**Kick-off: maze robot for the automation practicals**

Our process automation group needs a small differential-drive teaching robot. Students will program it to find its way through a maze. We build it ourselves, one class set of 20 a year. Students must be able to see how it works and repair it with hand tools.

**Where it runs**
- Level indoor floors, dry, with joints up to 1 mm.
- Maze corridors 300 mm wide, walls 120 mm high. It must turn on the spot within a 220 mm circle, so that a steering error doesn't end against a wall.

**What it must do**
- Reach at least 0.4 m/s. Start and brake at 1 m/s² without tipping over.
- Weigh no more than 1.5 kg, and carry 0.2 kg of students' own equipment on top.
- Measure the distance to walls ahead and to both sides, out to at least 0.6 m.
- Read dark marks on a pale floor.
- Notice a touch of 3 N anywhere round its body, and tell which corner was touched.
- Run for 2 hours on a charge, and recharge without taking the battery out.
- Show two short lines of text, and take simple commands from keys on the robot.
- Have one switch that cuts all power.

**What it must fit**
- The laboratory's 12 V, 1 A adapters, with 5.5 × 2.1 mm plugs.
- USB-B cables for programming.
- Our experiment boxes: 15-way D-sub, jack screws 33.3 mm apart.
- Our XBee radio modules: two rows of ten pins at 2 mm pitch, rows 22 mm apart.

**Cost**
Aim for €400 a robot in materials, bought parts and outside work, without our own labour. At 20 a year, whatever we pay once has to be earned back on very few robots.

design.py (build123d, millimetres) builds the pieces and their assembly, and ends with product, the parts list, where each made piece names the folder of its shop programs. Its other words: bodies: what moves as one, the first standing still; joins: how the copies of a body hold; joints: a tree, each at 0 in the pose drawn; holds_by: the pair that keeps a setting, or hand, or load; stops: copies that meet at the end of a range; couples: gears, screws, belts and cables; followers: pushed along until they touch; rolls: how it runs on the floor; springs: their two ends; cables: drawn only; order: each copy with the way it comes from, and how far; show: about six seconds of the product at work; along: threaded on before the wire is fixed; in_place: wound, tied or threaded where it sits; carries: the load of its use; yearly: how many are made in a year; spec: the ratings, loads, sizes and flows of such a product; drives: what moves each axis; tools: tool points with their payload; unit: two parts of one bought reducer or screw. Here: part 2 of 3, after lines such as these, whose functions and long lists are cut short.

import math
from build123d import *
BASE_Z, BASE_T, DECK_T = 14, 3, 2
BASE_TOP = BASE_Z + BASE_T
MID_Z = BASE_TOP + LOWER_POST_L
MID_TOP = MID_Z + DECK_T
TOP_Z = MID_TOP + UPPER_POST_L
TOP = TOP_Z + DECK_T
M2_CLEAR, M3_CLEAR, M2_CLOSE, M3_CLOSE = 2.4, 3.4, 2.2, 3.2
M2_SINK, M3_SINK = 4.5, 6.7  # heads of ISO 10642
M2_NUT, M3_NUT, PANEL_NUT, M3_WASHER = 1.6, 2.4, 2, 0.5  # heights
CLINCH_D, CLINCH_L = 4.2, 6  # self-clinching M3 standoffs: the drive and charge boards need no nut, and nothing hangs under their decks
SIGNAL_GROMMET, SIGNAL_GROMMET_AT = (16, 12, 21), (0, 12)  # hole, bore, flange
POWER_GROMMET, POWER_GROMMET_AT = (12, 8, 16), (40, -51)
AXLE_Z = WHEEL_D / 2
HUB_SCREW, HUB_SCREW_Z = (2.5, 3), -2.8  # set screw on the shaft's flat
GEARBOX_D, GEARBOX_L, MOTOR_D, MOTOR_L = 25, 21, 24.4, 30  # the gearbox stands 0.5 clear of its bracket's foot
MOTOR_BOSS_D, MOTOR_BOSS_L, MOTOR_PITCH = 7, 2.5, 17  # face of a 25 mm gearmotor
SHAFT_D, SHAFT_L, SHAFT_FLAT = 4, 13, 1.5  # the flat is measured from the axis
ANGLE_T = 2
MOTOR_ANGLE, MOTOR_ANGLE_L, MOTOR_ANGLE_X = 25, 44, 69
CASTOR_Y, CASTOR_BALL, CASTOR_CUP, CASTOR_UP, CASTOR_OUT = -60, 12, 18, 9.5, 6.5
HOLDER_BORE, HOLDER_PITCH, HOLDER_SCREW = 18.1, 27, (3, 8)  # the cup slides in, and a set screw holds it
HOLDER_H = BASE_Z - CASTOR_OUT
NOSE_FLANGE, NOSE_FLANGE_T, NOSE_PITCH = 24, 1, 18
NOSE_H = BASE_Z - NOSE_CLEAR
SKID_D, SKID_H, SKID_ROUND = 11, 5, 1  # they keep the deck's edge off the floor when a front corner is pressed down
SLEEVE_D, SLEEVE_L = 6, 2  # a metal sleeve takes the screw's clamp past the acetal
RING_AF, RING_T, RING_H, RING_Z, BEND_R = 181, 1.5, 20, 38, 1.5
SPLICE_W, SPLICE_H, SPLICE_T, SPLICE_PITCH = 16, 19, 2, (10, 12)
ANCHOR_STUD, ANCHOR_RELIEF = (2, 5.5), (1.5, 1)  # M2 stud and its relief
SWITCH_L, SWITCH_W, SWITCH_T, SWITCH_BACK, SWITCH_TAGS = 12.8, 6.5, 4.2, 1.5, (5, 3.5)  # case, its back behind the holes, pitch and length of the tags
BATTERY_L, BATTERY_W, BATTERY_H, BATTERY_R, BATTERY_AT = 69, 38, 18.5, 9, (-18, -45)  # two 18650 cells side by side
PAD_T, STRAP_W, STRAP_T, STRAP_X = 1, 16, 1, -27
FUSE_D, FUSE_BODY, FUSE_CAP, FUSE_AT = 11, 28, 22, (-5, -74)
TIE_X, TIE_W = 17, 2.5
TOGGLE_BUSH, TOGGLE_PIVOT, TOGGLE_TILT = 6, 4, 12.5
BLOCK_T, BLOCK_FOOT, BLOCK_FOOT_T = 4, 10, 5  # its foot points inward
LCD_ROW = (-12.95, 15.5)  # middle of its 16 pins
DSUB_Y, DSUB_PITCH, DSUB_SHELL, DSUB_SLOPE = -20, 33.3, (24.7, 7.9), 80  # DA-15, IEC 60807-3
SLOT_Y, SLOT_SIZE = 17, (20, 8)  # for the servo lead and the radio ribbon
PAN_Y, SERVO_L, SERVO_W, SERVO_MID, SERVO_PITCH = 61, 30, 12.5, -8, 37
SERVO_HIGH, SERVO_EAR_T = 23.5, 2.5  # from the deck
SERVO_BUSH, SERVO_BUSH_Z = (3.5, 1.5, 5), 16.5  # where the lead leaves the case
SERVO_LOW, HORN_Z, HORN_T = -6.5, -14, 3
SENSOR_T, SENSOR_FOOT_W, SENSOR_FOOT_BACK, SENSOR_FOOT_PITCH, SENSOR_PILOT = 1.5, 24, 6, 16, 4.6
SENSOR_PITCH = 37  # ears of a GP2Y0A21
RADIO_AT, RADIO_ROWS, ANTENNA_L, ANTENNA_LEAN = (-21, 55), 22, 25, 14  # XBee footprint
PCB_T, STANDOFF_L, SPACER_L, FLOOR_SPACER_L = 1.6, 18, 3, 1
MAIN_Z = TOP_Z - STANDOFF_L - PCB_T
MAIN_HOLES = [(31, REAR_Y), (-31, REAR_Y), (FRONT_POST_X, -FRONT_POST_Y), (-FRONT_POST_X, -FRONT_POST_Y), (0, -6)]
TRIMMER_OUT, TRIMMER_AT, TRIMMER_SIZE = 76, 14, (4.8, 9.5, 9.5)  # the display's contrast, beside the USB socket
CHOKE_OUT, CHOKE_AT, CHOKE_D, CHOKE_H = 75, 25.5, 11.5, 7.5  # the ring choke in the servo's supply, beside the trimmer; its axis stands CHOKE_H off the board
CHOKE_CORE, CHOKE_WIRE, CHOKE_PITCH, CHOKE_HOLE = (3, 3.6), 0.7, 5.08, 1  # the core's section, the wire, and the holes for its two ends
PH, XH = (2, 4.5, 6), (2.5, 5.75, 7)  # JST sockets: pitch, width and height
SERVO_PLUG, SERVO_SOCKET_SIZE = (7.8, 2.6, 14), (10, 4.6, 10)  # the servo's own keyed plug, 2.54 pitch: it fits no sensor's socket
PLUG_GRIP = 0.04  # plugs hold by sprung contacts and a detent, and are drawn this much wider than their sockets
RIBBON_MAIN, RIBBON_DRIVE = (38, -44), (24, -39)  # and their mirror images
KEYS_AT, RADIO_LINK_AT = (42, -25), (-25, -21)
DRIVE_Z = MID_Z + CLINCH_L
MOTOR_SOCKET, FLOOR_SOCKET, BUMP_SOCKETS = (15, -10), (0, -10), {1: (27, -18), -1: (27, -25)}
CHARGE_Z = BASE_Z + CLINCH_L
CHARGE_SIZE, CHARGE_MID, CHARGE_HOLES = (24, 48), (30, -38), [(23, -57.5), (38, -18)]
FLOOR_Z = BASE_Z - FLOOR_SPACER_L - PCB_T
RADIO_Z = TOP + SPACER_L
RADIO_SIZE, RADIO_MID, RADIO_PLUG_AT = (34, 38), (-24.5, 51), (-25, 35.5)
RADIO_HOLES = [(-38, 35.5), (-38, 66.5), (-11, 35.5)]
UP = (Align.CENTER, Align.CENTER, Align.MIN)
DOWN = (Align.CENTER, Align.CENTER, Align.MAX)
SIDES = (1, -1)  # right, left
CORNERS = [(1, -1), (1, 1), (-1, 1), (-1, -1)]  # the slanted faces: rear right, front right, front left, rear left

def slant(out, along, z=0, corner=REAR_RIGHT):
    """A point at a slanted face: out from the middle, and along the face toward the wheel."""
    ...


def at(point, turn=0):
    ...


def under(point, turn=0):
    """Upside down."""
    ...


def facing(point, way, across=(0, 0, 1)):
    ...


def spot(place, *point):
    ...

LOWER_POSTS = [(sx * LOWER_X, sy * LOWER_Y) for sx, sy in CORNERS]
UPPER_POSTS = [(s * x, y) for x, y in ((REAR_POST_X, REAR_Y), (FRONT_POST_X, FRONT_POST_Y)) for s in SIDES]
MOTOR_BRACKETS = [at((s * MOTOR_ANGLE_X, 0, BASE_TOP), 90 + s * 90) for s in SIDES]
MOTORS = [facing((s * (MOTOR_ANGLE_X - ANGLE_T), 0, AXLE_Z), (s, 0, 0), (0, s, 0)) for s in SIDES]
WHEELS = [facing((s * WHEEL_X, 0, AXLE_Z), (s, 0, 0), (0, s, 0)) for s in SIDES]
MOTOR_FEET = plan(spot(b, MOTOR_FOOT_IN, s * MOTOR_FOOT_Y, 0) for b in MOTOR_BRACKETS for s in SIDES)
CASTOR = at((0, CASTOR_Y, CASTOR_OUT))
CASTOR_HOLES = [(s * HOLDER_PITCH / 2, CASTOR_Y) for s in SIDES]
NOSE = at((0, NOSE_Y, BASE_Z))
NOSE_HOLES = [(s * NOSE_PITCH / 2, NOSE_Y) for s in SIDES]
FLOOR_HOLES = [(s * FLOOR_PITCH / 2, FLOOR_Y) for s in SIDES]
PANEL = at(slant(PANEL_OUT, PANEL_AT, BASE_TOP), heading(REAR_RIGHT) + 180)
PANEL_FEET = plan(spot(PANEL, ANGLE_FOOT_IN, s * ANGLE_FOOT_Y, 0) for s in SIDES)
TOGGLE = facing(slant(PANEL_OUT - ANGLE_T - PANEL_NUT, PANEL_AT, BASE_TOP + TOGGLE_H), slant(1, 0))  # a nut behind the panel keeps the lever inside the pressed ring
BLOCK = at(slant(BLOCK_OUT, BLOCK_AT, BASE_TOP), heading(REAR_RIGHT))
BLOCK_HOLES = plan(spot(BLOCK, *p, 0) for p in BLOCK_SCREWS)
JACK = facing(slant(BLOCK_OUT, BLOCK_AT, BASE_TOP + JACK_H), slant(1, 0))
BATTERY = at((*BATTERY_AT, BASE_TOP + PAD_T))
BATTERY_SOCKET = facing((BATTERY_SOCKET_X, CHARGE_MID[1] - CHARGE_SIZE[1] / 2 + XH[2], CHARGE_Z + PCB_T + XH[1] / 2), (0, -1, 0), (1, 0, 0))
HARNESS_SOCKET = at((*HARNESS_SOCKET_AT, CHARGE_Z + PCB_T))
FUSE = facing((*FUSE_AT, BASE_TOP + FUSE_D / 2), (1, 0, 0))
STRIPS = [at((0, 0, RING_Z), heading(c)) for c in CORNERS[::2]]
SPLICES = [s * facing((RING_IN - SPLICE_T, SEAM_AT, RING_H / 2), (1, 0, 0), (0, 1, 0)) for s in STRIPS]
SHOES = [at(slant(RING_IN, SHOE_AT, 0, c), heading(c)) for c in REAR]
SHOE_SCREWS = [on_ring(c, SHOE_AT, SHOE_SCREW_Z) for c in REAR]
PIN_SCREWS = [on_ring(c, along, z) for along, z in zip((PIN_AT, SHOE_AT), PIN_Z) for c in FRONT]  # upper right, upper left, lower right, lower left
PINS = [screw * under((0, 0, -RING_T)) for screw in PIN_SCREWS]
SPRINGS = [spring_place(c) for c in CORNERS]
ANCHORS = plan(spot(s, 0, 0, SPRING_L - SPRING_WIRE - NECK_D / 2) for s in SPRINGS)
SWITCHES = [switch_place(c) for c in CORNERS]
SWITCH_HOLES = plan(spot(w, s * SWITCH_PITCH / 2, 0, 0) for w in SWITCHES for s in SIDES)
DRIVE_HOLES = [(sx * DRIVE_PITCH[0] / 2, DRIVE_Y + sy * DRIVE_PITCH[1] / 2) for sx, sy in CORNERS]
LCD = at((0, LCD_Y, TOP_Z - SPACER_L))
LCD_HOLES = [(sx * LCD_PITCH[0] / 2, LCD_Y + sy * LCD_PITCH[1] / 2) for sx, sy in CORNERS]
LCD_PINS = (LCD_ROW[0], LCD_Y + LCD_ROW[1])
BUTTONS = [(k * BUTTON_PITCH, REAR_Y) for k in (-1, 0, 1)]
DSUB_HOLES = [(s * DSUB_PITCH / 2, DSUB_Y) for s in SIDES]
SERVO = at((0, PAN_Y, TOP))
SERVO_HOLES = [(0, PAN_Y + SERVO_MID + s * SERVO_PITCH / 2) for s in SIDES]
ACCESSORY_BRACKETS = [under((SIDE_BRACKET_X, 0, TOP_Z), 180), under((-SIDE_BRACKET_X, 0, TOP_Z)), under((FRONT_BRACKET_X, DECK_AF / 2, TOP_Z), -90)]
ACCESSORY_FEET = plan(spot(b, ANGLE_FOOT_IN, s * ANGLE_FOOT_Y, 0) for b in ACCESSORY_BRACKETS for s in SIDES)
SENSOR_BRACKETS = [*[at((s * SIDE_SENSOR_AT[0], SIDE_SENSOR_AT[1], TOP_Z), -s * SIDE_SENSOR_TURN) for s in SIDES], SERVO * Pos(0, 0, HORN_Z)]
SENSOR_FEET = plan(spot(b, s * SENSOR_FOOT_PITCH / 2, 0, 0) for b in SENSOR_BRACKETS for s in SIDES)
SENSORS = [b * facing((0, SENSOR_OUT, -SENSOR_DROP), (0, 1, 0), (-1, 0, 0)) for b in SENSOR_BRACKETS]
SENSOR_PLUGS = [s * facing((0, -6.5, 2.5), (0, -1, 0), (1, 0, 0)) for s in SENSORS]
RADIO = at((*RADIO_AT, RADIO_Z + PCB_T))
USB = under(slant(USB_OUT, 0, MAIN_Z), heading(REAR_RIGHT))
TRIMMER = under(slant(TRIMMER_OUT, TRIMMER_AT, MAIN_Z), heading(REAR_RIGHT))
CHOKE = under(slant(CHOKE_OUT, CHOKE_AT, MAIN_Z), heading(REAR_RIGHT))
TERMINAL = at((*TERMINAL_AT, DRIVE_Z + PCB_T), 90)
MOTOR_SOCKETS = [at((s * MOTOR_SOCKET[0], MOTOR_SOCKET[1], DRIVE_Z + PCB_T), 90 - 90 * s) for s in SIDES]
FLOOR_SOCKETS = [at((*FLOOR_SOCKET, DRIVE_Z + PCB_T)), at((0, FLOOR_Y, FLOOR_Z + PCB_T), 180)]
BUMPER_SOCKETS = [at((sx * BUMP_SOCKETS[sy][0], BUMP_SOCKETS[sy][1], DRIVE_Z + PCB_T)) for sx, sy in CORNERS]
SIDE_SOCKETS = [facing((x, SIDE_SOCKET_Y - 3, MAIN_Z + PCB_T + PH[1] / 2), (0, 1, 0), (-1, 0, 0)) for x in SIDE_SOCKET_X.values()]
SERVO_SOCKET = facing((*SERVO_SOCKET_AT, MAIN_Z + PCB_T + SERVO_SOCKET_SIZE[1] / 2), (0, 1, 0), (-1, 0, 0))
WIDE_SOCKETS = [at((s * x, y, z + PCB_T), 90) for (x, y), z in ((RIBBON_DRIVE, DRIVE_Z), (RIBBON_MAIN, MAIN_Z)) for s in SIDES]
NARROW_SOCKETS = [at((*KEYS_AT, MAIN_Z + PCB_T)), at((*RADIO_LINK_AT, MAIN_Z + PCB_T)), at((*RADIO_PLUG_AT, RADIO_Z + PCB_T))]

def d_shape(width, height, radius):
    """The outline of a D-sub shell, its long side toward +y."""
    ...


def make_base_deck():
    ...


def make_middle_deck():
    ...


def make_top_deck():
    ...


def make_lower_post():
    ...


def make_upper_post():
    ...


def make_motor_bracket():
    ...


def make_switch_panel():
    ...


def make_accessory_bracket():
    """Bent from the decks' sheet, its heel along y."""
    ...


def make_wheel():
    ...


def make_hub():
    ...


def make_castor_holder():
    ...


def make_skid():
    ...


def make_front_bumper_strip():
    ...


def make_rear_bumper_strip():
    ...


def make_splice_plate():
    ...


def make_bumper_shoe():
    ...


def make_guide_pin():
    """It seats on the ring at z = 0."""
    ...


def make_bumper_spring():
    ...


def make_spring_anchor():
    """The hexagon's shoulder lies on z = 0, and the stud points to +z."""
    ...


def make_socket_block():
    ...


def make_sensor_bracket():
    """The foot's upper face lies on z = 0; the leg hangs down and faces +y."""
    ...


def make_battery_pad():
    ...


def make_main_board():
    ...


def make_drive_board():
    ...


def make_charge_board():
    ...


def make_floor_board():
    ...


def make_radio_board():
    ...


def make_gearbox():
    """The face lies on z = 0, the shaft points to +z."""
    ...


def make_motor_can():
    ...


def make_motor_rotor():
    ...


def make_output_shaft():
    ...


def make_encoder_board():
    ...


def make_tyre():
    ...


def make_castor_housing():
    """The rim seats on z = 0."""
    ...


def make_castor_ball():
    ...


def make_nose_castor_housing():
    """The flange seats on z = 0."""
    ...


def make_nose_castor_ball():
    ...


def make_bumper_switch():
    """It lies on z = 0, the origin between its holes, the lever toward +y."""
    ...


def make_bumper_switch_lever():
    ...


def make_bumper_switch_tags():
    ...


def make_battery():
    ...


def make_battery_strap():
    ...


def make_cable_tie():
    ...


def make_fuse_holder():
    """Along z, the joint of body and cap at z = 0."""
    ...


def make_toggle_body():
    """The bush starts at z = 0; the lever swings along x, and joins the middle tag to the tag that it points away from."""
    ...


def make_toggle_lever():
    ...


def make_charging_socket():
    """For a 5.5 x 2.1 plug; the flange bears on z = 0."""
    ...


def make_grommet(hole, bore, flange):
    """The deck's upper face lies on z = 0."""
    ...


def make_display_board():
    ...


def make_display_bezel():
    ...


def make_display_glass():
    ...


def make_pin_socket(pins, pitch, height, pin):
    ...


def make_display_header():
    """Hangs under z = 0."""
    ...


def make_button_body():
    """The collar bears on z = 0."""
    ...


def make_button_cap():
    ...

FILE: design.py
DSUB_CONTACTS = [((k - (n - 1) / 2) * 2.77, s * 1.42) for n, s in ((8, 1), (7, -1)) for k in range(n)]


def make_dsub_shell():
    """The flange bears on z = 0 from below."""
    with BuildPart() as shell:
        with BuildSketch():
            RectangleRounded(39.1, 12.5, 1)
        extrude(amount=-1)
        with GridLocations(DSUB_PITCH, 0, 2, 1):
            Cylinder(2.6, 5, align=DOWN)
            Hole(1.5)  # M3
        extrude(d_shape(*DSUB_SHELL, 2.5), 6, dir=(0, 0, 1))
        extrude(d_shape(DSUB_SHELL[0] - 0.8, DSUB_SHELL[1] - 0.8, 2.1), 6, both=True, mode=Mode.SUBTRACT)
    return shell.part


def make_dsub_insert():
    with BuildPart() as insert:
        extrude(d_shape(DSUB_SHELL[0] - 0.8, DSUB_SHELL[1] - 0.8, 2.1), 6.4, both=True)
        with Locations(*[(x, y, 6.4) for x, y in DSUB_CONTACTS]):
            Hole(0.55, 5)
        with Locations(*DSUB_CONTACTS):
            Box(0.64, 0.64, STANDOFF_L, align=DOWN)  # long pins, down to the main board
    return insert.part


def make_usb_shell():
    """USB-B: it stands on z = 0, its mouth at x = 0, facing +x."""
    with BuildPart() as shell:
        Box(16.3, 12, 11, align=(Align.MAX, Align.CENTER, Align.MIN))
        fillet(shell.edges().filter_by(Axis.X), 0.5)
        with BuildSketch(Plane.YZ) as mouth:
            with Locations((0, 5.5)):
                Rectangle(8.45, 7.8)
            chamfer(mouth.vertices().group_by(Axis.Y)[-1], 1.4)
        extrude(amount=-9, mode=Mode.SUBTRACT)
    return shell.part


def make_usb_tongue():
    with BuildPart() as tongue:
        with Locations((-4.75, 0, 5.5)):
            Box(8.5, 5.6, 3.2)
    return tongue.part


def make_trimmer():
    """It stands on z = 0, and is set from +x."""
    with BuildPart() as body:
        Box(*TRIMMER_SIZE, align=UP)
        chamfer(body.edges().filter_by(Axis.X), 0.3)
        with Locations(facing((TRIMMER_SIZE[0] / 2, 0, TRIMMER_SIZE[2] / 2), (1, 0, 0))):
            Hole(1.7, 0.3)  # its rotor
            Box(3.2, 0.8, 2.4, mode=Mode.SUBTRACT)  # slot for the driver
    return body.part


def choke_section(grow):
    """Through the top of the ring, whose axis lies along x."""
    wide, thick = CHOKE_CORE
    with BuildSketch(Plane.XZ) as section:
        with Locations((0, CHOKE_H + (CHOKE_D - wide) / 2 - CHOKE_WIRE)):
            RectangleRounded(thick + 2 * grow, wide + 2 * grow, 1 + grow)
    return section.sketch


CHOKE_AXIS = Axis((0, 0, CHOKE_H), (1, 0, 0))


def make_choke_core():
    with BuildPart() as core:
        revolve(choke_section(0), CHOKE_AXIS)
    return core.part


def make_choke_winding():
    """Its two ends go through the board, whose face lies on z = 0."""
    core, turn = make_choke_core(), revolve(choke_section(CHOKE_WIRE), CHOKE_AXIS, 12)
    with BuildPart() as winding:
        add([turn.rotate(CHOKE_AXIS, k * 360 / 14 - 6) for k in range(14)])
        with Locations(*[(s * CHOKE_PITCH / 2, 0, CHOKE_H - CHOKE_D / 3) for s in SIDES]):
            Cylinder(CHOKE_WIRE / 2 + 0.1, CHOKE_H - CHOKE_D / 3 + PCB_T + 0.5, align=DOWN)  # tinned
        add(core, mode=Mode.SUBTRACT)
    return winding.part


SERVO_CORNERS = [(sx * (SERVO_W / 2 - 2), SERVO_MID + sy * (SERVO_L / 2 - 2), SERVO_HIGH) for sx, sy in CORNERS]


def make_servo_case():
    """On its head: the ears lie on z = 0, and the output points down the z axis."""
    with BuildPart() as case:
        with Locations((0, SERVO_MID, SERVO_LOW)):
            Box(SERVO_W, SERVO_L, SERVO_HIGH - SERVO_LOW, align=UP)
        fillet(case.edges().filter_by(Axis.Z), 1.2)
        chamfer(case.edges().group_by(Axis.Z)[-1], 0.8)
        for z in (5, SERVO_HIGH - 4):  # seams of gear lid and floor
            with BuildSketch(Plane.XY.offset(z)):
                with Locations((0, SERVO_MID)):
                    Rectangle(SERVO_W + 1, SERVO_L + 1)
                    RectangleRounded(SERVO_W - 0.5, SERVO_L - 0.5, 1, mode=Mode.SUBTRACT)
            extrude(amount=0.3, mode=Mode.SUBTRACT)
        with BuildSketch():
            with Locations((0, SERVO_MID)):
                RectangleRounded(SERVO_W, SERVO_PITCH + 5, 1.5)
                with GridLocations(0, SERVO_PITCH, 1, 2):
                    Circle(1.1, mode=Mode.SUBTRACT)
        extrude(amount=SERVO_EAR_T)
        with BuildSketch(Plane.XZ.offset(-SERVO_MID - SERVO_L / 2)):
            with Locations((0, SERVO_BUSH_Z)):
                RectangleRounded(SERVO_BUSH[0], SERVO_BUSH[2], 1)  # the lead's bush
        extrude(amount=-SERVO_BUSH[1])
        with Locations((0, 0, SERVO_LOW)):
            Cylinder(5.5, 2.5, align=DOWN)  # collar of the output bearing
            Cylinder(2.55, 5, mode=Mode.SUBTRACT)
        with Locations(*SERVO_CORNERS):
            Hole(1.5, 1.2)
    return case.part


def make_servo_case_screws():
    with BuildPart() as heads:
        with Locations(*SERVO_CORNERS):
            Cylinder(1.45, 1.2, align=DOWN)
            Box(2, 0.4, 1, mode=Mode.SUBTRACT)
            Box(0.4, 2, 1, mode=Mode.SUBTRACT)
    return heads.part


def servo_spline():
    """5 mm, 20 teeth."""
    with BuildSketch(Plane.XY.offset(HORN_Z + 1.5)) as spline:
        Polygon(*[Vector((2.5, 2.2)[k % 2], 0).rotate(Axis.Z, 9 * k) for k in range(40)], align=None)
    return spline.sketch


def make_servo_output():
    spline = servo_spline()
    with BuildPart() as output:
        extrude(spline, 4)
        with Locations((0, 0, HORN_Z + 5)):
            Cylinder(2.5, SERVO_LOW - HORN_Z - 2.6, align=UP)
        with Locations(under((0, 0, HORN_Z + 1.5))):
            Hole(1, 5)  # M2
    return output.part


def make_servo_horn():
    with BuildPart() as horn:
        with Locations((0, 0, HORN_Z)):
            Cylinder(11, HORN_T, align=UP)
            Cylinder(4.2, 4.5, align=UP)
        Hole(1.1, -HORN_Z)
        extrude(servo_spline(), 3, mode=Mode.SUBTRACT)
        with GridLocations(SENSOR_FOOT_PITCH, 0, 2, 1):
            Hole(1.5, -HORN_Z)  # M3
    return horn.part


def make_range_sensor():
    """Its back lies on z = 0, the lenses look along +z, the socket opens toward -y."""
    with BuildPart() as sensor:
        Box(29.5, 13, 6.3, align=UP)
        Box(27, 8.4, 13.5, align=UP)
        with BuildSketch():
            SlotOverall(44.5, 7.5)
            with GridLocations(SENSOR_PITCH, 0, 2, 1):
                Circle(1.6, mode=Mode.SUBTRACT)
        extrude(amount=1.5)
        with Locations((-9.5, 0, 13.5)):
            Hole(2.8, 1)  # emitter's lens
        with Locations((6.5, 0, 13.5)):
            Box(11, 6, 2, mode=Mode.SUBTRACT)  # detector's lens
        with Locations(facing((0, -6.5, 2.5), (0, -1, 0), (1, 0, 0))):
            add(make_jst_socket(3))
    return sensor.part


def make_jst_socket(ways, series=PH):
    """It stands on z = 0, and opens toward +z."""
    pitch, width, height = series
    length = pitch * (ways + 1) - 0.1
    with BuildPart() as socket:
        Box(length, width, height, align=UP)
        with Locations((0, 0, 1.5)):
            Box(length - 1, width - 1, height, align=UP, mode=Mode.SUBTRACT)
        with Locations((0, width / 2 - 0.25, 2.5)):
            Box(2, 1, height, align=UP, mode=Mode.SUBTRACT)  # keyway
    return socket.part


def make_jst_plug(ways, series=PH):
    pitch, width, height = series
    length = pitch * (ways + 1) - 0.1
    with BuildPart() as plug:
        with Locations((0, 0, 1.5)):
            Box(length - 1 + PLUG_GRIP, width - 1 + PLUG_GRIP, height, align=UP)
        with Locations((0, 0, height + 1)):
            Box(length, width, 1, align=UP)  # grip
        with Locations((0, width / 2 - 0.3, 3)):
            Box(1.8, 0.5, height - 2, align=UP)  # key
    return plug.part


def make_servo_socket():
    """A shrouded pin header: it opens toward +z."""
    with BuildPart() as socket:
        Box(*SERVO_SOCKET_SIZE, align=UP)
        with Locations((0, 0, 2.5)):
            Box(*SERVO_PLUG, align=UP, mode=Mode.SUBTRACT)
            with Locations((SERVO_PLUG[0] / 2 - 0.4, SERVO_PLUG[1] / 2, 0)):
                Box(1, SERVO_PLUG[1], SERVO_PLUG[2], align=UP, mode=Mode.SUBTRACT)  # keyway
    return socket.part


def make_servo_plug():
    with BuildPart() as plug:
        with Locations((0, 0, 2.5)):
            Box(SERVO_PLUG[0] + PLUG_GRIP, SERVO_PLUG[1] + PLUG_GRIP, SERVO_PLUG[2], align=UP)
            with Locations((SERVO_PLUG[0] / 2 - 0.4, SERVO_PLUG[1] / 2, 0)):
                Box(0.8, 2, 8, align=UP)  # key
    return plug.part


def make_ribbon_socket(ways):
    """TE Micro-MaTch."""
    with BuildPart() as socket:
        Box(1.27 * ways + 2, 5, 4, align=UP)
        with Locations((0, 0, 4)):
            Box(1.27 * ways, 3, 3, align=DOWN, mode=Mode.SUBTRACT)
            with Locations((0.635 * ways + 0.5, 0.5, 0)):
                Box(1, 1, 3, align=DOWN, mode=Mode.SUBTRACT)  # keyway
    return socket.part


def make_ribbon_plug(ways):
    with BuildPart() as plug:
        with Locations((0, 0, 4)):
            Box(1.27 * ways + 3, 4, 3, align=UP)
            Box(1.27 * ways + PLUG_GRIP, 3 + PLUG_GRIP, 2.8, align=DOWN)
            with Locations((0.635 * ways + 0.4, 0.5, 0)):
                Box(0.9, 0.9, 2.8, align=DOWN)  # key
    return plug.part


def make_terminal_block():
    """Wires enter from -y."""
    with BuildPart() as block:
        Box(10.16, 7.6, 10, align=UP)
        chamfer(block.edges().group_by(Axis.Z)[-1].filter_by(Axis.X), 1.5)
        with Locations((2.54, 0, 10), (-2.54, 0, 10)):
            Hole(1.8, 2)
        with Locations((2.54, -2, 3.5), (-2.54, -2, 3.5)):
            Box(3.8, 4, 4, mode=Mode.SUBTRACT)
    return block.part


RADIO_PCB_Z = 6.3  # over the radio board


def make_radio_module():
    with BuildPart() as module:
        with BuildSketch(Plane.XY.offset(RADIO_PCB_Z)) as outline:
            Rectangle(24.4, 27.6)
            chamfer(outline.vertices().group_by(Axis.Y)[-1], 4)
        extrude(amount=0.8)
        with Locations(*[(s * RADIO_ROWS / 2, 0, RADIO_PCB_Z) for s in SIDES]):
            Box(2, 20, 2, align=DOWN)
            with GridLocations(0, 2, 1, 10):
                Box(0.5 + PLUG_GRIP, 0.5 + PLUG_GRIP, 5, align=DOWN)
    return module.part


def make_radio_shield():
    with BuildPart() as shield:
        with Locations((0, -3.5, RADIO_PCB_Z + 0.8)):
            Box(19, 19, 1.8, align=UP)
        fillet(shield.edges().group_by(Axis.Z)[-1], 0.4)
    return shield.part


def make_antenna():
    with BuildPart() as whip:
        with Locations((1, 8, RADIO_PCB_Z + 0.8)):
            Cylinder(1.4, 1.5, align=UP)
            with Locations(Location((0, 0, 1), (-ANTENNA_LEAN, 0, 0))):
                Cylinder(0.75, ANTENNA_L - 1, align=UP)
                with Locations((0, 0, ANTENNA_L)):
                    Cylinder(1.1, 7, align=DOWN)  # tip
    return whip.part


# ================================================================ fasteners
def shank(d, length):
    with BuildPart() as body:
        Cylinder(d / 2, length, align=DOWN)
        chamfer(body.edges().group_by(Axis.Z)[0], 0.12 * d)
    return body.part


def hexagon(across, z):
    with BuildSketch(Plane.XY.offset(z)) as shape:
        RegularPolygon(across / 2, 6, major_radius=False)
    return shape.sketch


def make_cap_screw(length):
    """ISO 4762 M3."""
    with BuildPart() as screw:
        Cylinder(2.75, 3, align=UP)
        chamfer(screw.edges().group_by(Axis.Z)[-1], 0.3)
        add(shank(3, length))
        extrude(hexagon(2.5, 3), -1.6, mode=Mode.SUBTRACT)
    return screw.part


def make_pan_screw(d, length):
    """ISO 7045."""
    head, high = {2: (4, 1.6), 3: (5.6, 2.4)}[d]
    with BuildPart() as screw:
        Cylinder(head / 2, high, align=UP)
        fillet(screw.edges().group_by(Axis.Z)[-1], high / 2)
        add(shank(d, length))
        with Locations((0, 0, high)):
            Box(d, d / 5, high, mode=Mode.SUBTRACT)
            Box(d / 5, d, high, mode=Mode.SUBTRACT)
    return screw.part


def make_sunk_screw(d, length):
    """ISO 10642."""
    head, key = {2: (M2_SINK, 1.3), 3: (M3_SINK, 2)}[d]
    with BuildPart() as screw:
        Cone(d / 2, head / 2, (head - d) / 2, align=DOWN)
        add(shank(d, length))
        extrude(hexagon(key, 0), -0.45 * d, mode=Mode.SUBTRACT)
    return screw.part


def make_set_screw(d, length):
    """ISO 4026."""
    with BuildPart() as screw:
        add(shank(d, length))
        extrude(hexagon({2.5: 1.3, 3: 1.5}[d], 0), -0.4 * length, mode=Mode.SUBTRACT)
    return screw.part


def make_nut(d, across, height):
    """Nuts and brass standoffs."""
    with BuildPart() as nut:
        Cylinder(0.59 * across, height, align=UP)
        chamfer(nut.edges().filter_by(GeomType.CIRCLE), 0.08 * across if across < 6 else 0.6)
        extrude(hexagon(across, 0), height, mode=Mode.INTERSECT)
        Hole(d / 2)
    return nut.part


def make_lock_nut(d):
    """ISO 10511, with a nylon insert."""
    across, height, crown, total = {2: (4, M2_NUT, 3.8, 2.2), 3: (5.5, M3_NUT, 5.2, 4)}[d]
    plain = make_nut(d, across, height)
    with BuildPart() as nut:
        Cylinder(crown / 2, total, align=UP)
        chamfer(nut.edges().filter_by(GeomType.CIRCLE).sort_by(Axis.Z)[-1], 0.08 * crown)
        add(plain)
        Hole(d / 2)
    return nut.part


def make_washer():
    """ISO 7089 M3."""
    with BuildPart() as washer:
        Cylinder(3.5, M3_WASHER, align=UP)
        Hole(M3_CLOSE / 2)
    return washer.part


def make_clinch_standoff():
    """Flush with the deck's underside at z = 0."""
    with BuildPart() as standoff:
        Cylinder(CLINCH_D / 2, CLINCH_L, align=UP)
        Hole(1.5)  # M3
    return standoff.part


def make_jack_screw():
    with BuildPart() as screw:
        extrude(hexagon(4.75, 0), 4.5)
        add(shank(3, 7))
        with Locations((0, 0, 4.5)):
            Hole(1.4, 3.5)  # UNC 4-40, for the plug's screw
    return screw.part


def make_spacer(outer, bore, length):
    with BuildPart() as sleeve:
        Cylinder(outer / 2, length, align=UP)
        chamfer(sleeve.edges().filter_by(GeomType.CIRCLE), 0.2)
        Hole(bore / 2)
    return sleeve.part


# ================================================================ for the product's description
def copies(name, *numbers):
    return [f"{name}-{n}" for n in numbers]


def every(name, count):
    return copies(name, *range(1, count + 1))


def made(folder, material, finish):
    return {"folder": folder, "material": material, "finish": finish}


def bought(name, material, finish, grams, **more):
    return {"bought": name, "material": material, "finish": finish, "grams": grams, **more}


def thread(d, pitch, start, end, male=False):
    return {"male": male, "d": d, "pitch": pitch, "from": list(start), "to": list(end)}


def put(names, way=None, travel=30):
    return {"put": names, "from": list(way), "travel": travel} if way else {"put": names}


def slip_in(plug, *moves):
    """A ribbon's plug comes in from the side, between two decks, and is pressed down."""
    return {"put": [plug], "path": [[0, 0, 5], *map(list, moves)]}


def lead(d, finish, *stops):
    """A cable through (point, direction) on the chassis, or (point, direction, body)."""
    return {"d": d, "finish": finish, "through": [[(*body, "chassis")[0], list(Vector(p)), list(Vector(way).normalized())] for p, way, *body in stops]}


def strand(stops, offset):
    """One wire of a flat cable, whose middle runs through (point, direction, across)."""
    return [(Vector(p) + Vector(across).normalized() * offset, way) for p, way, across in stops]


def ribbon(d, finishes, stops):
    return [lead(d, finish, *strand(stops, (k - (len(finishes) - 1) / 2) * d)) for k, finish in enumerate(finishes)]


def mirrored(stops, side):
    return [[(side * v[0], v[1], v[2]) for v in stop] for stop in stops]


if __name__ == "__main__":
    m3_nut, m2_lock_nut, m3_lock_nut, clinch_standoff = make_nut(3, 5.5, M3_NUT), make_lock_nut(2), make_lock_nut(3), make_clinch_standoff()
    pan_m3 = {n: make_pan_screw(3, n) for n in (5, 6, 8, 10, 12)}
    pan_m2 = {n: make_pan_screw(2, n) for n in (5, 8, 10)}
    cap_m3 = {n: make_cap_screw(n) for n in (8, 10)}
    ph_socket = {n: make_jst_socket(n) for n in (2, 3, 4, 6)}
    ph_plug = {n: make_jst_plug(n) for n in (2, 3, 4, 6)}
    m2_spacer, button_cap = make_spacer(4, 2.2, SPACER_L), make_button_cap()
    assembly = Compound(children=[
        at((0, 0, BASE_Z)) * make_base_deck(),  # Base deck-1
        at((0, 0, MID_Z)) * make_middle_deck(),  # Middle deck-1
        at((0, 0, TOP_Z)) * make_top_deck(),  # Top deck-1
        *[at((*p, BASE_TOP)) for p in LOWER_POSTS] * make_lower_post(),  # Lower post
        *[at((*p, MID_TOP)) for p in UPPER_POSTS] * make_upper_post(),  # Upper post
        *[under((*p, BASE_Z)) * pan_m3[10] for p in LOWER_POSTS[::3]],  # Base screw
        *[at((*p, BASE_Z - SKID_H)) for p in LOWER_POSTS[1:3]] * make_skid(),  # Skid
        *[under((*p, BASE_Z)) for p in LOWER_POSTS[1:3]] * make_spacer(SLEEVE_D, M3_CLOSE, SLEEVE_L),  # Skid sleeve
        *[under((*p, BASE_Z - SLEEVE_L)) for p in LOWER_POSTS[1:3]] * make_washer(),  # Skid washer
        *[under((*p, BASE_Z - SLEEVE_L - M3_WASHER)) * pan_m3[12] for p in LOWER_POSTS[1:3]],  # Skid screw
        *[at((*p, MID_TOP)) * cap_m3[8] for p in LOWER_POSTS],  # Middle deck screw
        *[under((*p, MID_Z)) * cap_m3[8] for p in UPPER_POSTS],  # Post screw
        *[at((*p, TOP)) * cap_m3[8] for p in UPPER_POSTS],  # Top deck screw
        CASTOR * make_castor_holder(),  # Castor holder-1
        CASTOR * make_castor_housing(),  # Castor housing-1
        CASTOR * make_castor_ball(),  # Castor ball-1
        CASTOR * facing((0, CASTOR_CUP / 2 + HOLDER_SCREW[1], HOLDER_H / 2), (0, 1, 0)) * make_set_screw(*HOLDER_SCREW),  # Castor set screw-1
        *[at((*p, BASE_TOP)) for p in CASTOR_HOLES] * make_sunk_screw(3, 10),  # Castor screw
        NOSE * make_nose_castor_housing(),  # Nose castor housing-1
        NOSE * make_nose_castor_ball(),  # Nose castor ball-1
        *[under((*p, BASE_Z - NOSE_FLANGE_T)) * pan_m2[8] for p in NOSE_HOLES],  # Nose castor screw
        *[at((*p, BASE_TOP)) * m2_lock_nut for p in NOSE_HOLES],  # Nose castor nut
        *MOTOR_BRACKETS * make_motor_bracket(),  # Motor bracket
        *MOTORS * make_gearbox(),  # Gearbox
        *MOTORS * make_motor_can(),  # Motor can
        *MOTORS * make_motor_rotor(),  # Motor rotor
        *MOTORS * make_output_shaft(),  # Output shaft
        *MOTORS * make_encoder_board(),  # Encoder board
        *[m * Pos(s * MOTOR_PITCH / 2, 0, ANGLE_T) * pan_m3[6] for m in MOTORS for s in SIDES],  # Motor screw
        *[under((*p, BASE_Z)) * pan_m3[10] for p in MOTOR_FEET],  # Motor foot screw
        *[at((*p, BASE_TOP + ANGLE_T)) * m3_lock_nut for p in MOTOR_FEET],  # Motor foot nut
        *WHEELS * make_wheel(),  # Wheel
        *WHEELS * make_tyre(),  # Tyre
        *WHEELS * make_hub(),  # Hub
        *[w * facing((0, SHAFT_FLAT + HUB_SCREW[1], HUB_SCREW_Z), (0, 1, 0)) for w in WHEELS] * make_set_screw(*HUB_SCREW),  # Set screw
        at((0, 0, FLOOR_Z)) * make_floor_board(),  # Floor board-1
        *[at((*p, FLOOR_Z + PCB_T)) for p in FLOOR_HOLES] * make_spacer(6, 3.2, FLOOR_SPACER_L),  # Floor spacer
        *[under((*p, FLOOR_Z)) * pan_m3[12] for p in FLOOR_HOLES],  # Floor screw
        *[at((*p, BASE_TOP)) * m3_lock_nut for p in FLOOR_HOLES],  # Floor nut
        PANEL * make_switch_panel(),  # Switch panel-1
        TOGGLE * make_toggle_body(),  # Main switch-1
        TOGGLE * make_toggle_lever(),  # Main switch lever-1
        *[TOGGLE * Pos(0, 0, z) for z in (0, PANEL_NUT + ANGLE_T)] * make_nut(6, 8, PANEL_NUT),  # Main switch nut
        *[at((*p, BASE_TOP + ANGLE_T)) * pan_m3[8] for p in PANEL_FEET],  # Panel screw
        *[under((*p, BASE_Z), 15) * m3_nut for p in PANEL_FEET],  # Base nut
        BLOCK * make_socket_block(),  # Socket block-1
        *[under((*p, BASE_Z)) * pan_m2[8] for p in BLOCK_HOLES],  # Block screw
        JACK * make_charging_socket(),  # Charging socket-1
        JACK * under((0, 0, -BLOCK_T)) * make_nut(8, 10, PANEL_NUT),  # Charging socket nut-1
        at((0, 0, CHARGE_Z)) * make_charge_board(),  # Charge board-1
        *[at((*p, BASE_Z)) * clinch_standoff for p in CHARGE_HOLES],  # Charge standoff
        *[at((*p, CHARGE_Z + PCB_T)) * pan_m3[6] for p in CHARGE_HOLES],  # Charge screw
        HARNESS_SOCKET * make_jst_socket(5, XH),  # Harness socket-1
        HARNESS_SOCKET * make_jst_plug(5, XH),  # Harness plug-1
        BATTERY_SOCKET * make_jst_socket(3, XH),  # Battery socket-1
        BATTERY_SOCKET * make_jst_plug(3, XH),  # Battery plug-1
        at((*BATTERY_AT, BASE_TOP)) * make_battery_pad(),  # Battery pad-1
        BATTERY * make_battery(),  # Battery-1
        at((STRAP_X, BATTERY_AT[1], BASE_Z), 90) * make_battery_strap(),  # Battery strap-1
        FUSE * make_fuse_holder(),  # Fuse holder-1
        at((TIE_X, FUSE_AT[1], BASE_Z), 90) * make_cable_tie(),  # Cable tie-1
        at((*SIGNAL_GROMMET_AT, MID_TOP)) * make_grommet(*SIGNAL_GROMMET),  # Signal grommet-1
        at((*POWER_GROMMET_AT, MID_TOP)) * make_grommet(*POWER_GROMMET),  # Power grommet-1
        STRIPS[0] * make_front_bumper_strip(),  # Front bumper strip-1
        STRIPS[1] * make_rear_bumper_strip(),  # Rear bumper strip-1
        *SPLICES * make_splice_plate(),  # Splice plate
        *[p * Pos(sx * SPLICE_PITCH[0] / 2, sy * SPLICE_PITCH[1] / 2, SPLICE_T + RING_T) for p in SPLICES for sx, sy in CORNERS] * make_sunk_screw(2, 4),  # Splice screw
        *SHOES * make_bumper_shoe(),  # Bumper shoe
        *SHOE_SCREWS * pan_m3[8],  # Shoe screw
        *PINS * make_guide_pin(),  # Guide pin
        *PIN_SCREWS * make_sunk_screw(2, 6),  # Guide pin screw
        *SPRINGS * make_bumper_spring(),  # Bumper spring
        *[under((*p, MID_TOP)) for p in ANCHORS] * make_spring_anchor(),  # Spring anchor
        *[under((*p, MID_Z)) * m2_lock_nut for p in ANCHORS],  # Anchor nut
        *SWITCHES * make_bumper_switch(),  # Bumper switch
        *SWITCHES * make_bumper_switch_lever(),  # Bumper switch lever
        *SWITCHES * make_bumper_switch_tags(),  # Bumper switch tags
        *[under((*p, MID_Z - SWITCH_T)) * pan_m2[10] for p in SWITCH_HOLES],  # Switch screw
        *[at((*p, MID_TOP)) * m2_lock_nut for p in SWITCH_HOLES],  # Switch nut
        at((0, 0, DRIVE_Z)) * make_drive_board(),  # Drive board-1
        *[at((*p, MID_Z)) * clinch_standoff for p in DRIVE_HOLES],  # Drive standoff
        *[at((*p, DRIVE_Z + PCB_T)) * pan_m3[6] for p in DRIVE_HOLES],  # Drive screw
        TERMINAL * make_terminal_block(),  # Terminal block-1
        *MOTOR_SOCKETS * ph_socket[6],  # Motor socket
        *MOTOR_SOCKETS * ph_plug[6],  # Motor plug
        *FLOOR_SOCKETS * ph_socket[4],  # Floor socket
        *FLOOR_SOCKETS * ph_plug[4],  # Floor plug
        *BUMPER_SOCKETS * ph_socket[2],  # Bumper socket
        *BUMPER_SOCKETS * ph_plug[2],  # Bumper plug
        *SIDE_SOCKETS * ph_socket[3],  # Sensor socket
        *(SIDE_SOCKETS + SENSOR_PLUGS) * ph_plug[3],  # Sensor plug

        SERVO_SOCKET * make_servo_socket(),  # Servo socket-1
        SERVO_SOCKET * make_servo_plug(),  # Servo plug-1
        *WIDE_SOCKETS * make_ribbon_socket(10),  # Wide ribbon socket
        *WIDE_SOCKETS * make_ribbon_plug(10),  # Wide ribbon plug
        *NARROW_SOCKETS * make_ribbon_socket(6),  # Narrow ribbon socket
        *NARROW_SOCKETS * make_ribbon_plug(6),  # Narrow ribbon plug
        at((0, 0, MAIN_Z)) * make_main_board(),  # Main board-1
        *[at((*p, MAIN_Z + PCB_T)) for p in MAIN_HOLES] * make_nut(3, 5.5, STANDOFF_L),  # Standoff
        *[at((*p, TOP)) * cap_m3[8] for p in MAIN_HOLES],  # Standoff screw
        *[under((*p, MAIN_Z)) * cap_m3[8] for p in MAIN_HOLES],  # Main board screw
        USB * make_usb_shell(),  # USB socket-1
        USB * make_usb_tongue(),  # USB tongue-1
        TRIMMER * make_trimmer(),  # Contrast trimmer-1
        CHOKE * make_choke_core(),  # Choke core-1
        CHOKE * make_choke_winding(),  # Choke winding-1
        LCD * make_display_board(),  # Display board-1
        LCD * make_display_bezel(),  # Display bezel-1
        LCD * make_display_glass(),  # Display glass-1
        LCD * Pos(*LCD_ROW, -PCB_T) * make_display_header(),  # Display header-1
        at((*LCD_PINS, MAIN_Z + PCB_T)) * make_pin_socket(16, 2.54, 8.5, 0.64),  # Display socket-1
        *[under((*p, TOP_Z)) * m2_spacer for p in LCD_HOLES],  # Display spacer
        *[at((*p, TOP)) * pan_m2[10] for p in LCD_HOLES],  # Display screw
        *[under((*p, TOP_Z - SPACER_L - PCB_T)) * m2_lock_nut for p in LCD_HOLES],  # Display nut
        *[at((*p, TOP)) for p in BUTTONS] * make_button_body(),  # Button
        at((*BUTTONS[0], TOP)) * button_cap,  # Red button cap-1
        *[at((*p, TOP)) * button_cap for p in BUTTONS[1:]],  # Green button cap
        *[under((*p, TOP_Z), 30) for p in BUTTONS] * make_nut(7, 10, PANEL_NUT),  # Button nut
        at((0, DSUB_Y, TOP_Z)) * make_dsub_shell(),  # D-sub shell-1
        at((0, DSUB_Y, TOP_Z)) * make_dsub_insert(),  # D-sub insert-1
        *[at((*p, TOP)) for p in DSUB_HOLES] * make_jack_screw(),  # Jack screw
        *ACCESSORY_BRACKETS * make_accessory_bracket(),  # Accessory bracket
        *[at((*p, TOP)) * cap_m3[10] for p in ACCESSORY_FEET[:4] + SENSOR_FEET[:4]],  # Bracket screw
        *[under((*p, TOP_Z - DECK_T)) * m3_lock_nut for p in ACCESSORY_FEET[:4]],  # Side bracket nut
        *[under((*p, TOP_Z - DECK_T)) * cap_m3[10] for p in ACCESSORY_FEET[4:]],  # Front bracket screw
        *[at((*p, TOP), 30) * m3_nut for p in ACCESSORY_FEET[4:]],  # Front bracket nut
        *SENSOR_BRACKETS * make_sensor_bracket(),  # Sensor bracket
        *[under((*p, TOP_Z - SENSOR_T)) * m3_lock_nut for p in SENSOR_FEET[:4]],  # Sensor bracket nut
        *SENSORS * make_range_sensor(),  # Range sensor
        *[r * Pos(s * SENSOR_PITCH / 2, 0, 1.5) * pan_m3[8] for r in SENSORS for s in SIDES],  # Sensor screw
        *[r * under((s * SENSOR_PITCH / 2, 0, -SENSOR_T)) * m3_lock_nut for r in SENSORS for s in SIDES],  # Sensor nut
        SERVO * make_servo_case(),  # Servo case-1
        SERVO * make_servo_case_screws(),  # Servo case screws-1
        SERVO * make_servo_output(),  # Servo output-1
        SERVO * make_servo_horn(),  # Servo horn-1
        SERVO * under((0, 0, HORN_Z)) * pan_m2[5],  # Horn screw-1
        *[under((*p, TOP + HORN_Z - SENSOR_T)) * pan_m3[5] for p in SENSOR_FEET[4:]],  # Pan screw
        *[at((*p, TOP + SERVO_EAR_T)) * pan_m2[8] for p in SERVO_HOLES],  # Servo screw
        *[under((*p, TOP_Z)) * m2_lock_nut for p in SERVO_HOLES],  # Servo nut
        at((0, 0, RADIO_Z)) * make_radio_board(),  # Radio board-1
        *[at((*p, TOP)) * m2_spacer for p in RADIO_HOLES],  # Radio spacer
        *[at((*p, RADIO_Z + PCB_T)) * pan_m2[10] for p in RADIO_HOLES],  # Radio screw
        *[under((*p, TOP_Z)) * m2_lock_nut for p in RADIO_HOLES],  # Radio nut
        *[RADIO * at((s * RADIO_ROWS / 2, 0, 0), 90) for s in SIDES] * make_pin_socket(10, 2, 4.3, 0.5),  # Radio socket
        RADIO * make_radio_module(),  # Radio module-1
        RADIO * make_radio_shield(),  # Radio shield-1
        RADIO * make_antenna(),  # Antenna-1
    ])

SHEET, BAR, PROFILE, ACETAL = "aluminium 5052-H32", "aluminium 6061-T6", "aluminium 6063-T6", "acetal (POM)"
GEARMOTOR = "gear motor 25 mm, 6 V, 150 rpm, 1.2 A at stall, spur gearbox 34:1, Hall encoder"
BALL_CASTOR = "ball castor 12, plain cup 18, steel ball, 8 kg"
NOSE_CASTOR = f"ball castor 10, nylon ball, pressed steel cup, flange with 2 screws on 18, {NOSE_H:g} high, 3 kg"
DETECTOR_SWITCH = "lever detector switch 12.8 x 6.5, sliding contact, long stroke, light force 0.3 N, trip point within 0.3, differential travel 0.2 at most, overtravel 2.8, 0.1 A, solder tags"
RING_CHOKE = "ring-core choke 11.5 x 5, iron powder, 10 uH, 2 A, upright"
TOGGLE_SWITCH = "toggle switch M6, short lever, on-on, SPDT, 3 A"
DISPLAY = "LCD module 1602, 16 x 2 characters, 80 x 36, bright bezel, 5 V 20 mA"
PUSH_BUTTON = "miniature push button M7, momentary, 0.5 A"
DSUB = "D-sub socket DA-15, straight, long pins"
USB_B = "USB-B socket, angled, through-hole"
MINI_SERVO = "hobby servo mini 30 x 12.5, 4.8 to 6 V, 0.25 N m, 0.7 A at stall"
XBEE = "XBee radio module 2.4 GHz, 3.3 V 50 mA, wire antenna"
BOARD_BROWN, RIBBON_GREY = "#9a7428 plastic", "#cfc9bd plastic"
X, Y, Z = Vector(1, 0, 0), Vector(0, 1, 0), Vector(0, 0, 1)
OUTWARD = [slant(1, 0, 0, c) for c in CORNERS]
DRIVE_TOP, MAIN_TOP = DRIVE_Z + PCB_T, MAIN_Z + PCB_T
PH_TOP, XH_TOP, RIBBON_H = PH[2] + 2, XH[2] + 2, 5.5  # where wires leave the plugs, over the board
# Every screw's nut inside the robot has a nylon insert. Medium threadlocker on all other threads in metal (hubs, motors, posts, skids, splices, guide pins, standoffs,
# horn, pan, and the plain nuts under the base and on the top deck); locking varnish on the panel nuts of buttons, toggle and charging socket
SCREWS = {
    "ISO4762 M3x8": ["Middle deck screw", "Post screw", "Top deck screw", "Standoff screw", "Main board screw"],
    "ISO4762 M3x10": ["Bracket screw", "Front bracket screw"],
    "ISO7045 M3x5": ["Pan screw"],
    "ISO7045 M3x6": ["Motor screw", "Charge screw", "Drive screw"],
    "ISO7045 M3x8": ["Panel screw", "Shoe screw", "Sensor screw"],
    "ISO7045 M3x10": ["Base screw", "Motor foot screw"],
    "ISO7045 M3x12": ["Floor screw", "Skid screw"],
    "ISO7045 M2x5": ["Horn screw"],
    "ISO7045 M2x8": ["Servo screw", "Nose castor screw", "Block screw"],
    "ISO7045 M2x10": ["Display screw", "Radio screw", "Switch screw"],
    "ISO10642 M2x4": ["Splice screw"],
    "ISO10642 M2x6": ["Guide pin screw"],
    "ISO10642 M3x10": ["Castor screw"],
    "ISO4026 M2.5x3": ["Set screw"],
    "ISO4026 M3x8": ["Castor set screw"],
    "ISO10511 M3": ["Motor foot nut", "Floor nut", "Side bracket nut", "Sensor bracket nut", "Sensor nut"],
    "ISO10511 M2": ["Nose castor nut", "Anchor nut", "Switch nut", "Display nut", "Servo nut", "Radio nut"],
    "ISO4032 M3": ["Base nut", "Front bracket nut"],
    "ISO7089 M3": ["Skid washer"],
    "STANDOFF M3x6": ["Charge standoff", "Drive standoff"],
}
MAKES = {"JST PH": (2, "#e8e2d0 plastic"), "JST XH": (3, "white plastic"), "Micro-MaTch": (1.5, "#b03020 plastic"), "keyed 2.54 mm servo": (3, "black plastic")}  # amperes, colour
CONNECTORS = {  # make, ways, sockets
    "Motor": ("JST PH", 6, 2), "Floor": ("JST PH", 4, 2), "Bumper": ("JST PH", 2, 4), "Sensor": ("JST PH", 3, 3), "Battery": ("JST XH", 3, 1), "Harness": ("JST XH", 5, 1),
    "Servo": ("keyed 2.54 mm servo", 3, 1), "Wide ribbon": ("Micro-MaTch", 10, 4), "Narrow ribbon": ("Micro-MaTch", 6, 3),
}
SOLDERED = {
    "Drive board-1": ["Terminal block-1", *every("Motor socket", 2), "Floor socket-1", *every("Bumper socket", 4), *every("Wide ribbon socket", 2)],
    "Main board-1": [*every("Sensor socket", 3), "Servo socket-1", *copies("Wide ribbon socket", 3, 4), *every("Narrow ribbon socket", 2), "Display socket-1"],
    "Radio board-1": ["Narrow ribbon socket-3", *every("Radio socket", 2)],
    "Floor board-1": ["Floor socket-2"],
    "Charge board-1": ["Battery socket-1", "Harness socket-1"],
}


def drive_steps(n, way):
    """One drive, built aside: bracket, gearmotor and wheel."""
    return [
        {"group": f"wheel {n}", "steps": [put([f"Wheel-{n}"]), put([f"Hub-{n}"], -way, 15), put([f"Tyre-{n}"], way, 15)]},
        {"group": f"drive {n}", "steps": [
            put([f"Motor bracket-{n}"]),
            put([f"{part}-{n}" for part in ("Gearbox", "Motor can", "Motor rotor", "Output shaft", "Encoder board")], -way, 45),
            put(copies("Motor screw", 2 * n - 1, 2 * n), way, 15),
            put([f"@wheel {n}"], way, 20),
            put([f"Set screw-{n}"], Z, 10)]},
        put([f"@drive {n}"], Z, 50),
    ]


def skid_steps(n):
    """Washer, sleeve and skid are threaded on the screw, which then draws a front post down."""
    return [
        {"group": f"skid {n}", "steps": [put([f"Skid screw-{n}"]), *[put([f"{part}-{n}"], Z, 20) for part in ("Skid washer", "Skid sleeve", "Skid")]]},
        put([f"@skid {n}"], -Z),
    ]


def sensor_steps(n):
    """A range sensor on its bracket, with its lead."""
    look = spot(SENSORS[n - 1], 0, 0, 1) - SENSORS[n - 1].position
    return {"group": f"sensor {n}", "steps": [
        put([f"Sensor bracket-{n}"]), put([f"Range sensor-{n}"], look), put(copies("Sensor screw", 2 * n - 1, 2 * n), look),
        put(copies("Sensor nut", 2 * n - 1, 2 * n), -look, 20), put([f"Sensor plug-{n + 3}"], -Z, 10)]}


def bumper_wire(k, way):
    """From a tag of switch k, under the middle deck to the signal grommet, and over the drive board to a way of its plug."""
    (sx, sy), plug = CORNERS[k], spot(BUMPER_SOCKETS[k], way * CORNERS[k][0], 0, PH_TOP)
    start = spot(SWITCHES[k], way * SWITCH_TAGS[0] / 2, -SWITCH_BACK - SWITCH_TAGS[1], SWITCH_T / 2)
    rim = Vector(*SIGNAL_GROMMET_AT) + Vector(sx * (2.6 + 0.6 * way), sy * (4.2 - 0.4 * way))
    if sy > 0:
        approach = [(rim + (sx * 7, 5, MID_Z - 7), (-sx, -0.8, 0))]
    else:  # a rear wire stays behind its motor, and goes forward between the two encoders
        approach = [((sx * (14 + way), way - 18, MID_Z - 3), (-sx, 0.5, 0)), (rim + (0, -5, MID_Z - 6), Y)]
    return lead(1, "yellow plastic" if way > 0 else "black plastic", (start, -OUTWARD[k]), ((sx * 40, sy * (25 - way), MID_Z - 3), (-sx, -sy * 0.3, 0)),
                *approach, (rim + (0, 0, MID_Z - 1), Z), (rim + (0, 0, MID_TOP + 2), Z),
                ((sx * (23.5 + way + sy), sy, plug.Z + 2), (sx * 0.3, -1, 0.4)), (plug + (-sx, 5, 6 - sy), -Y), (plug, -Z))


def battery_core(way, colour):
    """From the pack to its own way of the plug: 1 is plus, 2 the thermistor, 3 minus."""
    return lead(1.5, f"{colour} plastic", *strand(BATTERY_LEAD, (2 - way) * 1.5), (spot(BATTERY_SOCKET, (way - 2) * XH[0], 0, XH_TOP), Y))


def harness(way):
    """Where a wire leaves the charge board: 1 and 2 to the charging socket, 3 to the main switch, 4 to the fuse, 5 to the terminal block."""
    return spot(HARNESS_SOCKET, (way - 3) * XH[0], 0, XH_TOP), Z


def button_wire(k):
    """From one of the six button tags into the ribbon that stands on edge along the main board."""
    x, y = BUTTONS[k // 2]
    offset = (2.5 - k) * 1.27
    band = [((30, -70, 90.3), X, Z), ((41, -66.5, 90.3), (1, 0.8, 0), Z), ((53, -50, 90.3), (0.1, 1, 0), Z),
            ((47, -37, 90.5), (-0.7, 1, 0), (1, 0.7, 1.5)), ((KEYS_AT[0], KEYS_AT[1] - 2, MAIN_TOP + RIBBON_H), Y, X)]
    joining = [((x + 8, -70, 90.3 + offset), X)] if k < 4 else []
    return lead(1.27, RIBBON_GREY, ((x + 0.9, y + (2, -2)[k % 2], 90.5), (0.5, 1, 0) if k % 2 == 0 else (1, 0.6, 0)), *joining, *strand(band, offset))


MAIN_RIBBON = [
    ((RIBBON_MAIN[0] + 2, RIBBON_MAIN[1], MAIN_TOP + RIBBON_H), X, Y), ((54, -40, 99), (1, 0.3, 0.15), (-0.25, 1, 0)),
    ((68, -36, 97), (1, 0.25, -0.5), (-0.25, 1, 0)), ((83, -32, 85), (0.4, 0.1, -1), (-0.25, 1, 0)),
    ((82, -32, 71), (-0.4, -0.25, -1), (-0.25, 1, 0)), ((69, -39, 60), (-1, -0.3, -0.3), (-0.25, 1, 0)),
    ((50, -41, 60.5), (-1, 0.1, 0.1), Y), ((RIBBON_DRIVE[0] + 2, RIBBON_DRIVE[1], DRIVE_TOP + RIBBON_H), -X, Y)]
RADIO_RIBBON = [
    ((RADIO_PLUG_AT[0], RADIO_PLUG_AT[1] - 2, RADIO_Z + PCB_T + RIBBON_H), -Y, X), ((-15, 24, 114.5), (1, -0.8, -0.3), (1, 0.5, 0)),
    ((-4, SLOT_Y, TOP - 1), (0.1, -0.1, -1), X), ((-8, 7, 93), (-0.6, -1, -0.3), (1, -0.3, 0)),
    ((RADIO_LINK_AT[0], RADIO_LINK_AT[1] + 2, MAIN_TOP + RIBBON_H), -Y, X)]
SERVO_LEAD = [
    (spot(SERVO, 0, SERVO_MID + SERVO_L / 2 + SERVO_BUSH[1], SERVO_BUSH_Z), (0.8, 1, -0.3), Z), ((5, PAN_Y + 10, TOP + 14.5), (1, -0.4, -0.5), Z), ((8, PAN_Y + 2, TOP + 12), (0, -1, -0.1), Z),
    ((8, 42, TOP + 11), (0, -1, -0.05), Z), ((5.5, 26, TOP + 9), (-0.15, -1, -0.4), (0.7, -0.3, 1)), ((4, SLOT_Y, TOP - 1), (0, -0.2, -1), X),
    ((14, 6, 91), (0.9, -1, -0.4), X), (spot(SERVO_SOCKET, 0, 0, 2.5 + SERVO_PLUG[2]), -Y, X)]
MOTOR_LEAD = [
    ((MOTOR_ANGLE_X - ANGLE_T - GEARBOX_L - MOTOR_L - PCB_T, 8, AXLE_Z + 5), -X), ((3.5, 12, MID_Z), Z),
    ((8, 5, 75), (0.4, -1, 0.35)), ((*MOTOR_SOCKET, DRIVE_TOP + PH_TOP), -Z)]
BATTERY_LEAD = [
    (spot(BATTERY, BATTERY_L / 2, -BATTERY_W / 4, 12), X, Y), ((25, -61, 30), (0.5, -1, -0.1), (1, 0.5, 0)),
    ((30, -69.5, 27), (1, -0.5, -0.4), (0.5, 1, 0))]
POWER_HOLE = Vector(*POWER_GROMMET_AT, MID_Z + 1)

product = {
    "name": "TUC-Bot, octagonal differential-drive teaching robot",
    "yearly": 20,
    "pieces": {
        "Base deck": made("base_deck", SHEET, "aluminium"),
        "Middle deck": made("middle_deck", SHEET, "aluminium"),
        "Top deck": made("top_deck", SHEET, "aluminium"),
        "Lower post": made("lower_post", BAR, "aluminium"),
        "Upper post": made("upper_post", BAR, "aluminium"),
        "Motor bracket": made("motor_bracket", PROFILE, "aluminium"),
        "Switch panel": made("switch_panel", PROFILE, "aluminium"),
        "Accessory bracket": made("accessory_bracket", SHEET, "aluminium"),
        "Sensor bracket": made("sensor_bracket", SHEET, "aluminium"),
        "Front bumper strip": made("front_bumper_strip", SHEET, "aluminium"),
        "Rear bumper strip": made("rear_bumper_strip", SHEET, "aluminium"),
        "Splice plate": made("splice_plate", "stainless steel 304", "stainless steel"),
        "Bumper shoe": made("bumper_shoe", ACETAL, "grey plastic"),
        "Guide pin": made("guide_pin", "stainless steel 303", "stainless steel"),
        "Bumper spring": made("bumper_spring", "stainless steel 304", "stainless steel"),
        "Spring anchor": {**made("spring_anchor", "brass C360", "brass"), "threads": [thread(2, 0.4, (0, 0, ANCHOR_RELIEF[1]), (0, 0, ANCHOR_STUD[1]), True)]},
        "Wheel": made("wheel", ACETAL, "black plastic"),
        "Hub": made("hub", "brass C360", "brass"),
        "Castor holder": made("castor_holder", ACETAL, "black plastic"),
        "Skid": made("skid", ACETAL, "black plastic"),
        "Socket block": made("socket_block", ACETAL, "black plastic"),
        "Battery pad": made("battery_pad", "foam", "black foam"),
        "Main board": made("main_board", "FR4", BOARD_BROWN),
        "Drive board": made("drive_board", "FR4", "dark green plastic"),
        "Charge board": made("charge_board", "FR4", "dark green plastic"),
        "Floor board": made("floor_board", "FR4", BOARD_BROWN),
        "Radio board": made("radio_board", "FR4", "#b8a040 plastic"),
        "Gearbox": bought(GEARMOTOR, "steel and brass", "steel", 36, threads=[thread(3, 0.5, (s * MOTOR_PITCH / 2, 0, 0), (s * MOTOR_PITCH / 2, 0, -5)) for s in SIDES]),
        "Motor can": bought(GEARMOTOR, "zinc steel", "zinc steel", 34),
        "Motor rotor": bought(GEARMOTOR, "steel and copper", "copper", 17),
        "Output shaft": bought(GEARMOTOR, "steel C45", "steel", 6),
        "Encoder board": bought(GEARMOTOR, "glass-filled epoxy board", "green", 2),
        "Tyre": bought("round tyre ring 49 x 6, NBR 60 Shore A, stretched on", "rubber NBR", "black rubber", 6),
        "Castor housing": bought(BALL_CASTOR, "zinc steel", "zinc steel", 15.8),
        "Castor ball": bought(BALL_CASTOR, "bearing steel", "chrome", 7.1),
        "Nose castor housing": bought(NOSE_CASTOR, "zinc steel", "zinc steel", 5),
        "Nose castor ball": bought(NOSE_CASTOR, "pa6", "white nylon", 0.6),
        "Bumper switch": bought(DETECTOR_SWITCH, "pbt", "black plastic", 0.4),
        "Bumper switch lever": bought(DETECTOR_SWITCH, "acetal", "black plastic", 0.05),
        "Bumper switch tags": bought(DETECTOR_SWITCH, "brass", "silver-plated", 0.04),
        "Battery": bought("lithium-ion battery pack 2 x 18650, 7.2 V 2.2 Ah, with protection board, 10k thermistor and three-core lead (1 plus, 2 thermistor, 3 minus)", "lithium cells in a sleeve", "dark grey plastic", 100),
        "Battery strap": bought("hook-and-loop strap 16 x 160", "nylon webbing", "black fabric", 1.3, flexible=True),
        "Fuse holder": bought("in-line fuse holder with fuse 5 x 20, 3 A slow", "pa66", "#38383a plastic", 6),
        "Cable tie": bought("releasable cable tie 2.5 x 100, nylon, 80 N", "pa66", "black plastic", 0.3, flexible=True),
        "Main switch": bought(TOGGLE_SWITCH, "brass and thermoset", "nickel plated", 3.2, threads=[thread(6, 0.75, (0, 0, 0), (0, 0, TOGGLE_BUSH), True)]),
        "Main switch lever": bought(TOGGLE_SWITCH, "brass", "chrome", 0.6),
        "Main switch nut": bought("thin panel nut M6x0.75, hexagon 8, 2 thick, brass", "brass", "nickel plated", 0.4, threads=[thread(6, 0.75, (0, 0, 0), (0, 0, PANEL_NUT))]),
        "Charging socket": bought("DC barrel socket, panel 5.5 x 2.1, M8 x 0.75, 12 V 2 A", "pbt and brass", "black plastic", 2, threads=[thread(8, 0.75, (0, 0, 0), (0, 0, -8), True)]),
        "Charging socket nut": bought("thin panel nut M8x0.75, hexagon 10, 2 thick, brass", "brass", "nickel plated", 0.6, threads=[thread(8, 0.75, (0, 0, 0), (0, 0, PANEL_NUT))]),
        "Signal grommet": bought("rubber grommet for a 16 mm hole, 16 x 12, 2 mm panel", "rubber", "black rubber", 1.44),
        "Power grommet": bought("rubber grommet for a 12 mm hole, 12 x 8, 2 mm panel", "rubber", "black rubber", 0.9),
        "Display board": bought(DISPLAY, "glass-filled epoxy board", "dark green", 9.7),
        "Display bezel": bought(DISPLAY, "mild steel", "zinc steel", 8),
        "Display glass": bought(DISPLAY, "glass and acrylic light guide", "#858a6e plastic", 15.2),
        "Display header": bought("pin header 1x16, 2.54 mm pitch, long pins", "pbt and brass", "black plastic", 1),
        "Display socket": bought("pin header, female 1x16, 2.54 mm pitch, 8.5 mm high", "pbt", "black plastic", 1.2),
        "Button": bought(PUSH_BUTTON, "pa66 and brass", "#24283c plastic", 1.5, threads=[thread(7, 0.75, (0, 0, 0), (0, 0, -6), True)]),
        "Red button cap": bought(PUSH_BUTTON, "abs", "#c8382a plastic", 0.2),
        "Green button cap": bought(PUSH_BUTTON, "abs", "#3fa878 plastic", 0.2),
        "Button nut": bought("thin panel nut M7x0.75, hexagon 10, 2 thick, brass", "brass", "nickel plated", 0.8, threads=[thread(7, 0.75, (0, 0, 0), (0, 0, PANEL_NUT))]),
        "D-sub shell": bought(DSUB, "steel", "nickel plated", 5, threads=[thread(3, 0.5, (s * DSUB_PITCH / 2, 0, 0), (s * DSUB_PITCH / 2, 0, -5)) for s in SIDES]),
        "D-sub insert": bought(DSUB, "pbt", "#5fa8dc plastic", 4),
        "Jack screw": bought("D-sub jack screw, UNC 4-40 socket, M3 x 7 stud", "brass", "nickel plated", 0.9, threads=[thread(3, 0.5, (0, 0, 0), (0, 0, -7), True)]),
        "USB socket": bought(USB_B, "brass", "nickel plated", 3),
        "USB tongue": bought(USB_B, "pbt", "white plastic", 0.3),
        "Contrast trimmer": bought("cermet trimmer 3386C, 10k, 0.5 W, set from the side", "pbt", "#2a62b4 plastic", 0.7),
        "Choke core": bought(RING_CHOKE, "iron powder, coated", "#a89a48 paint", 1.8),
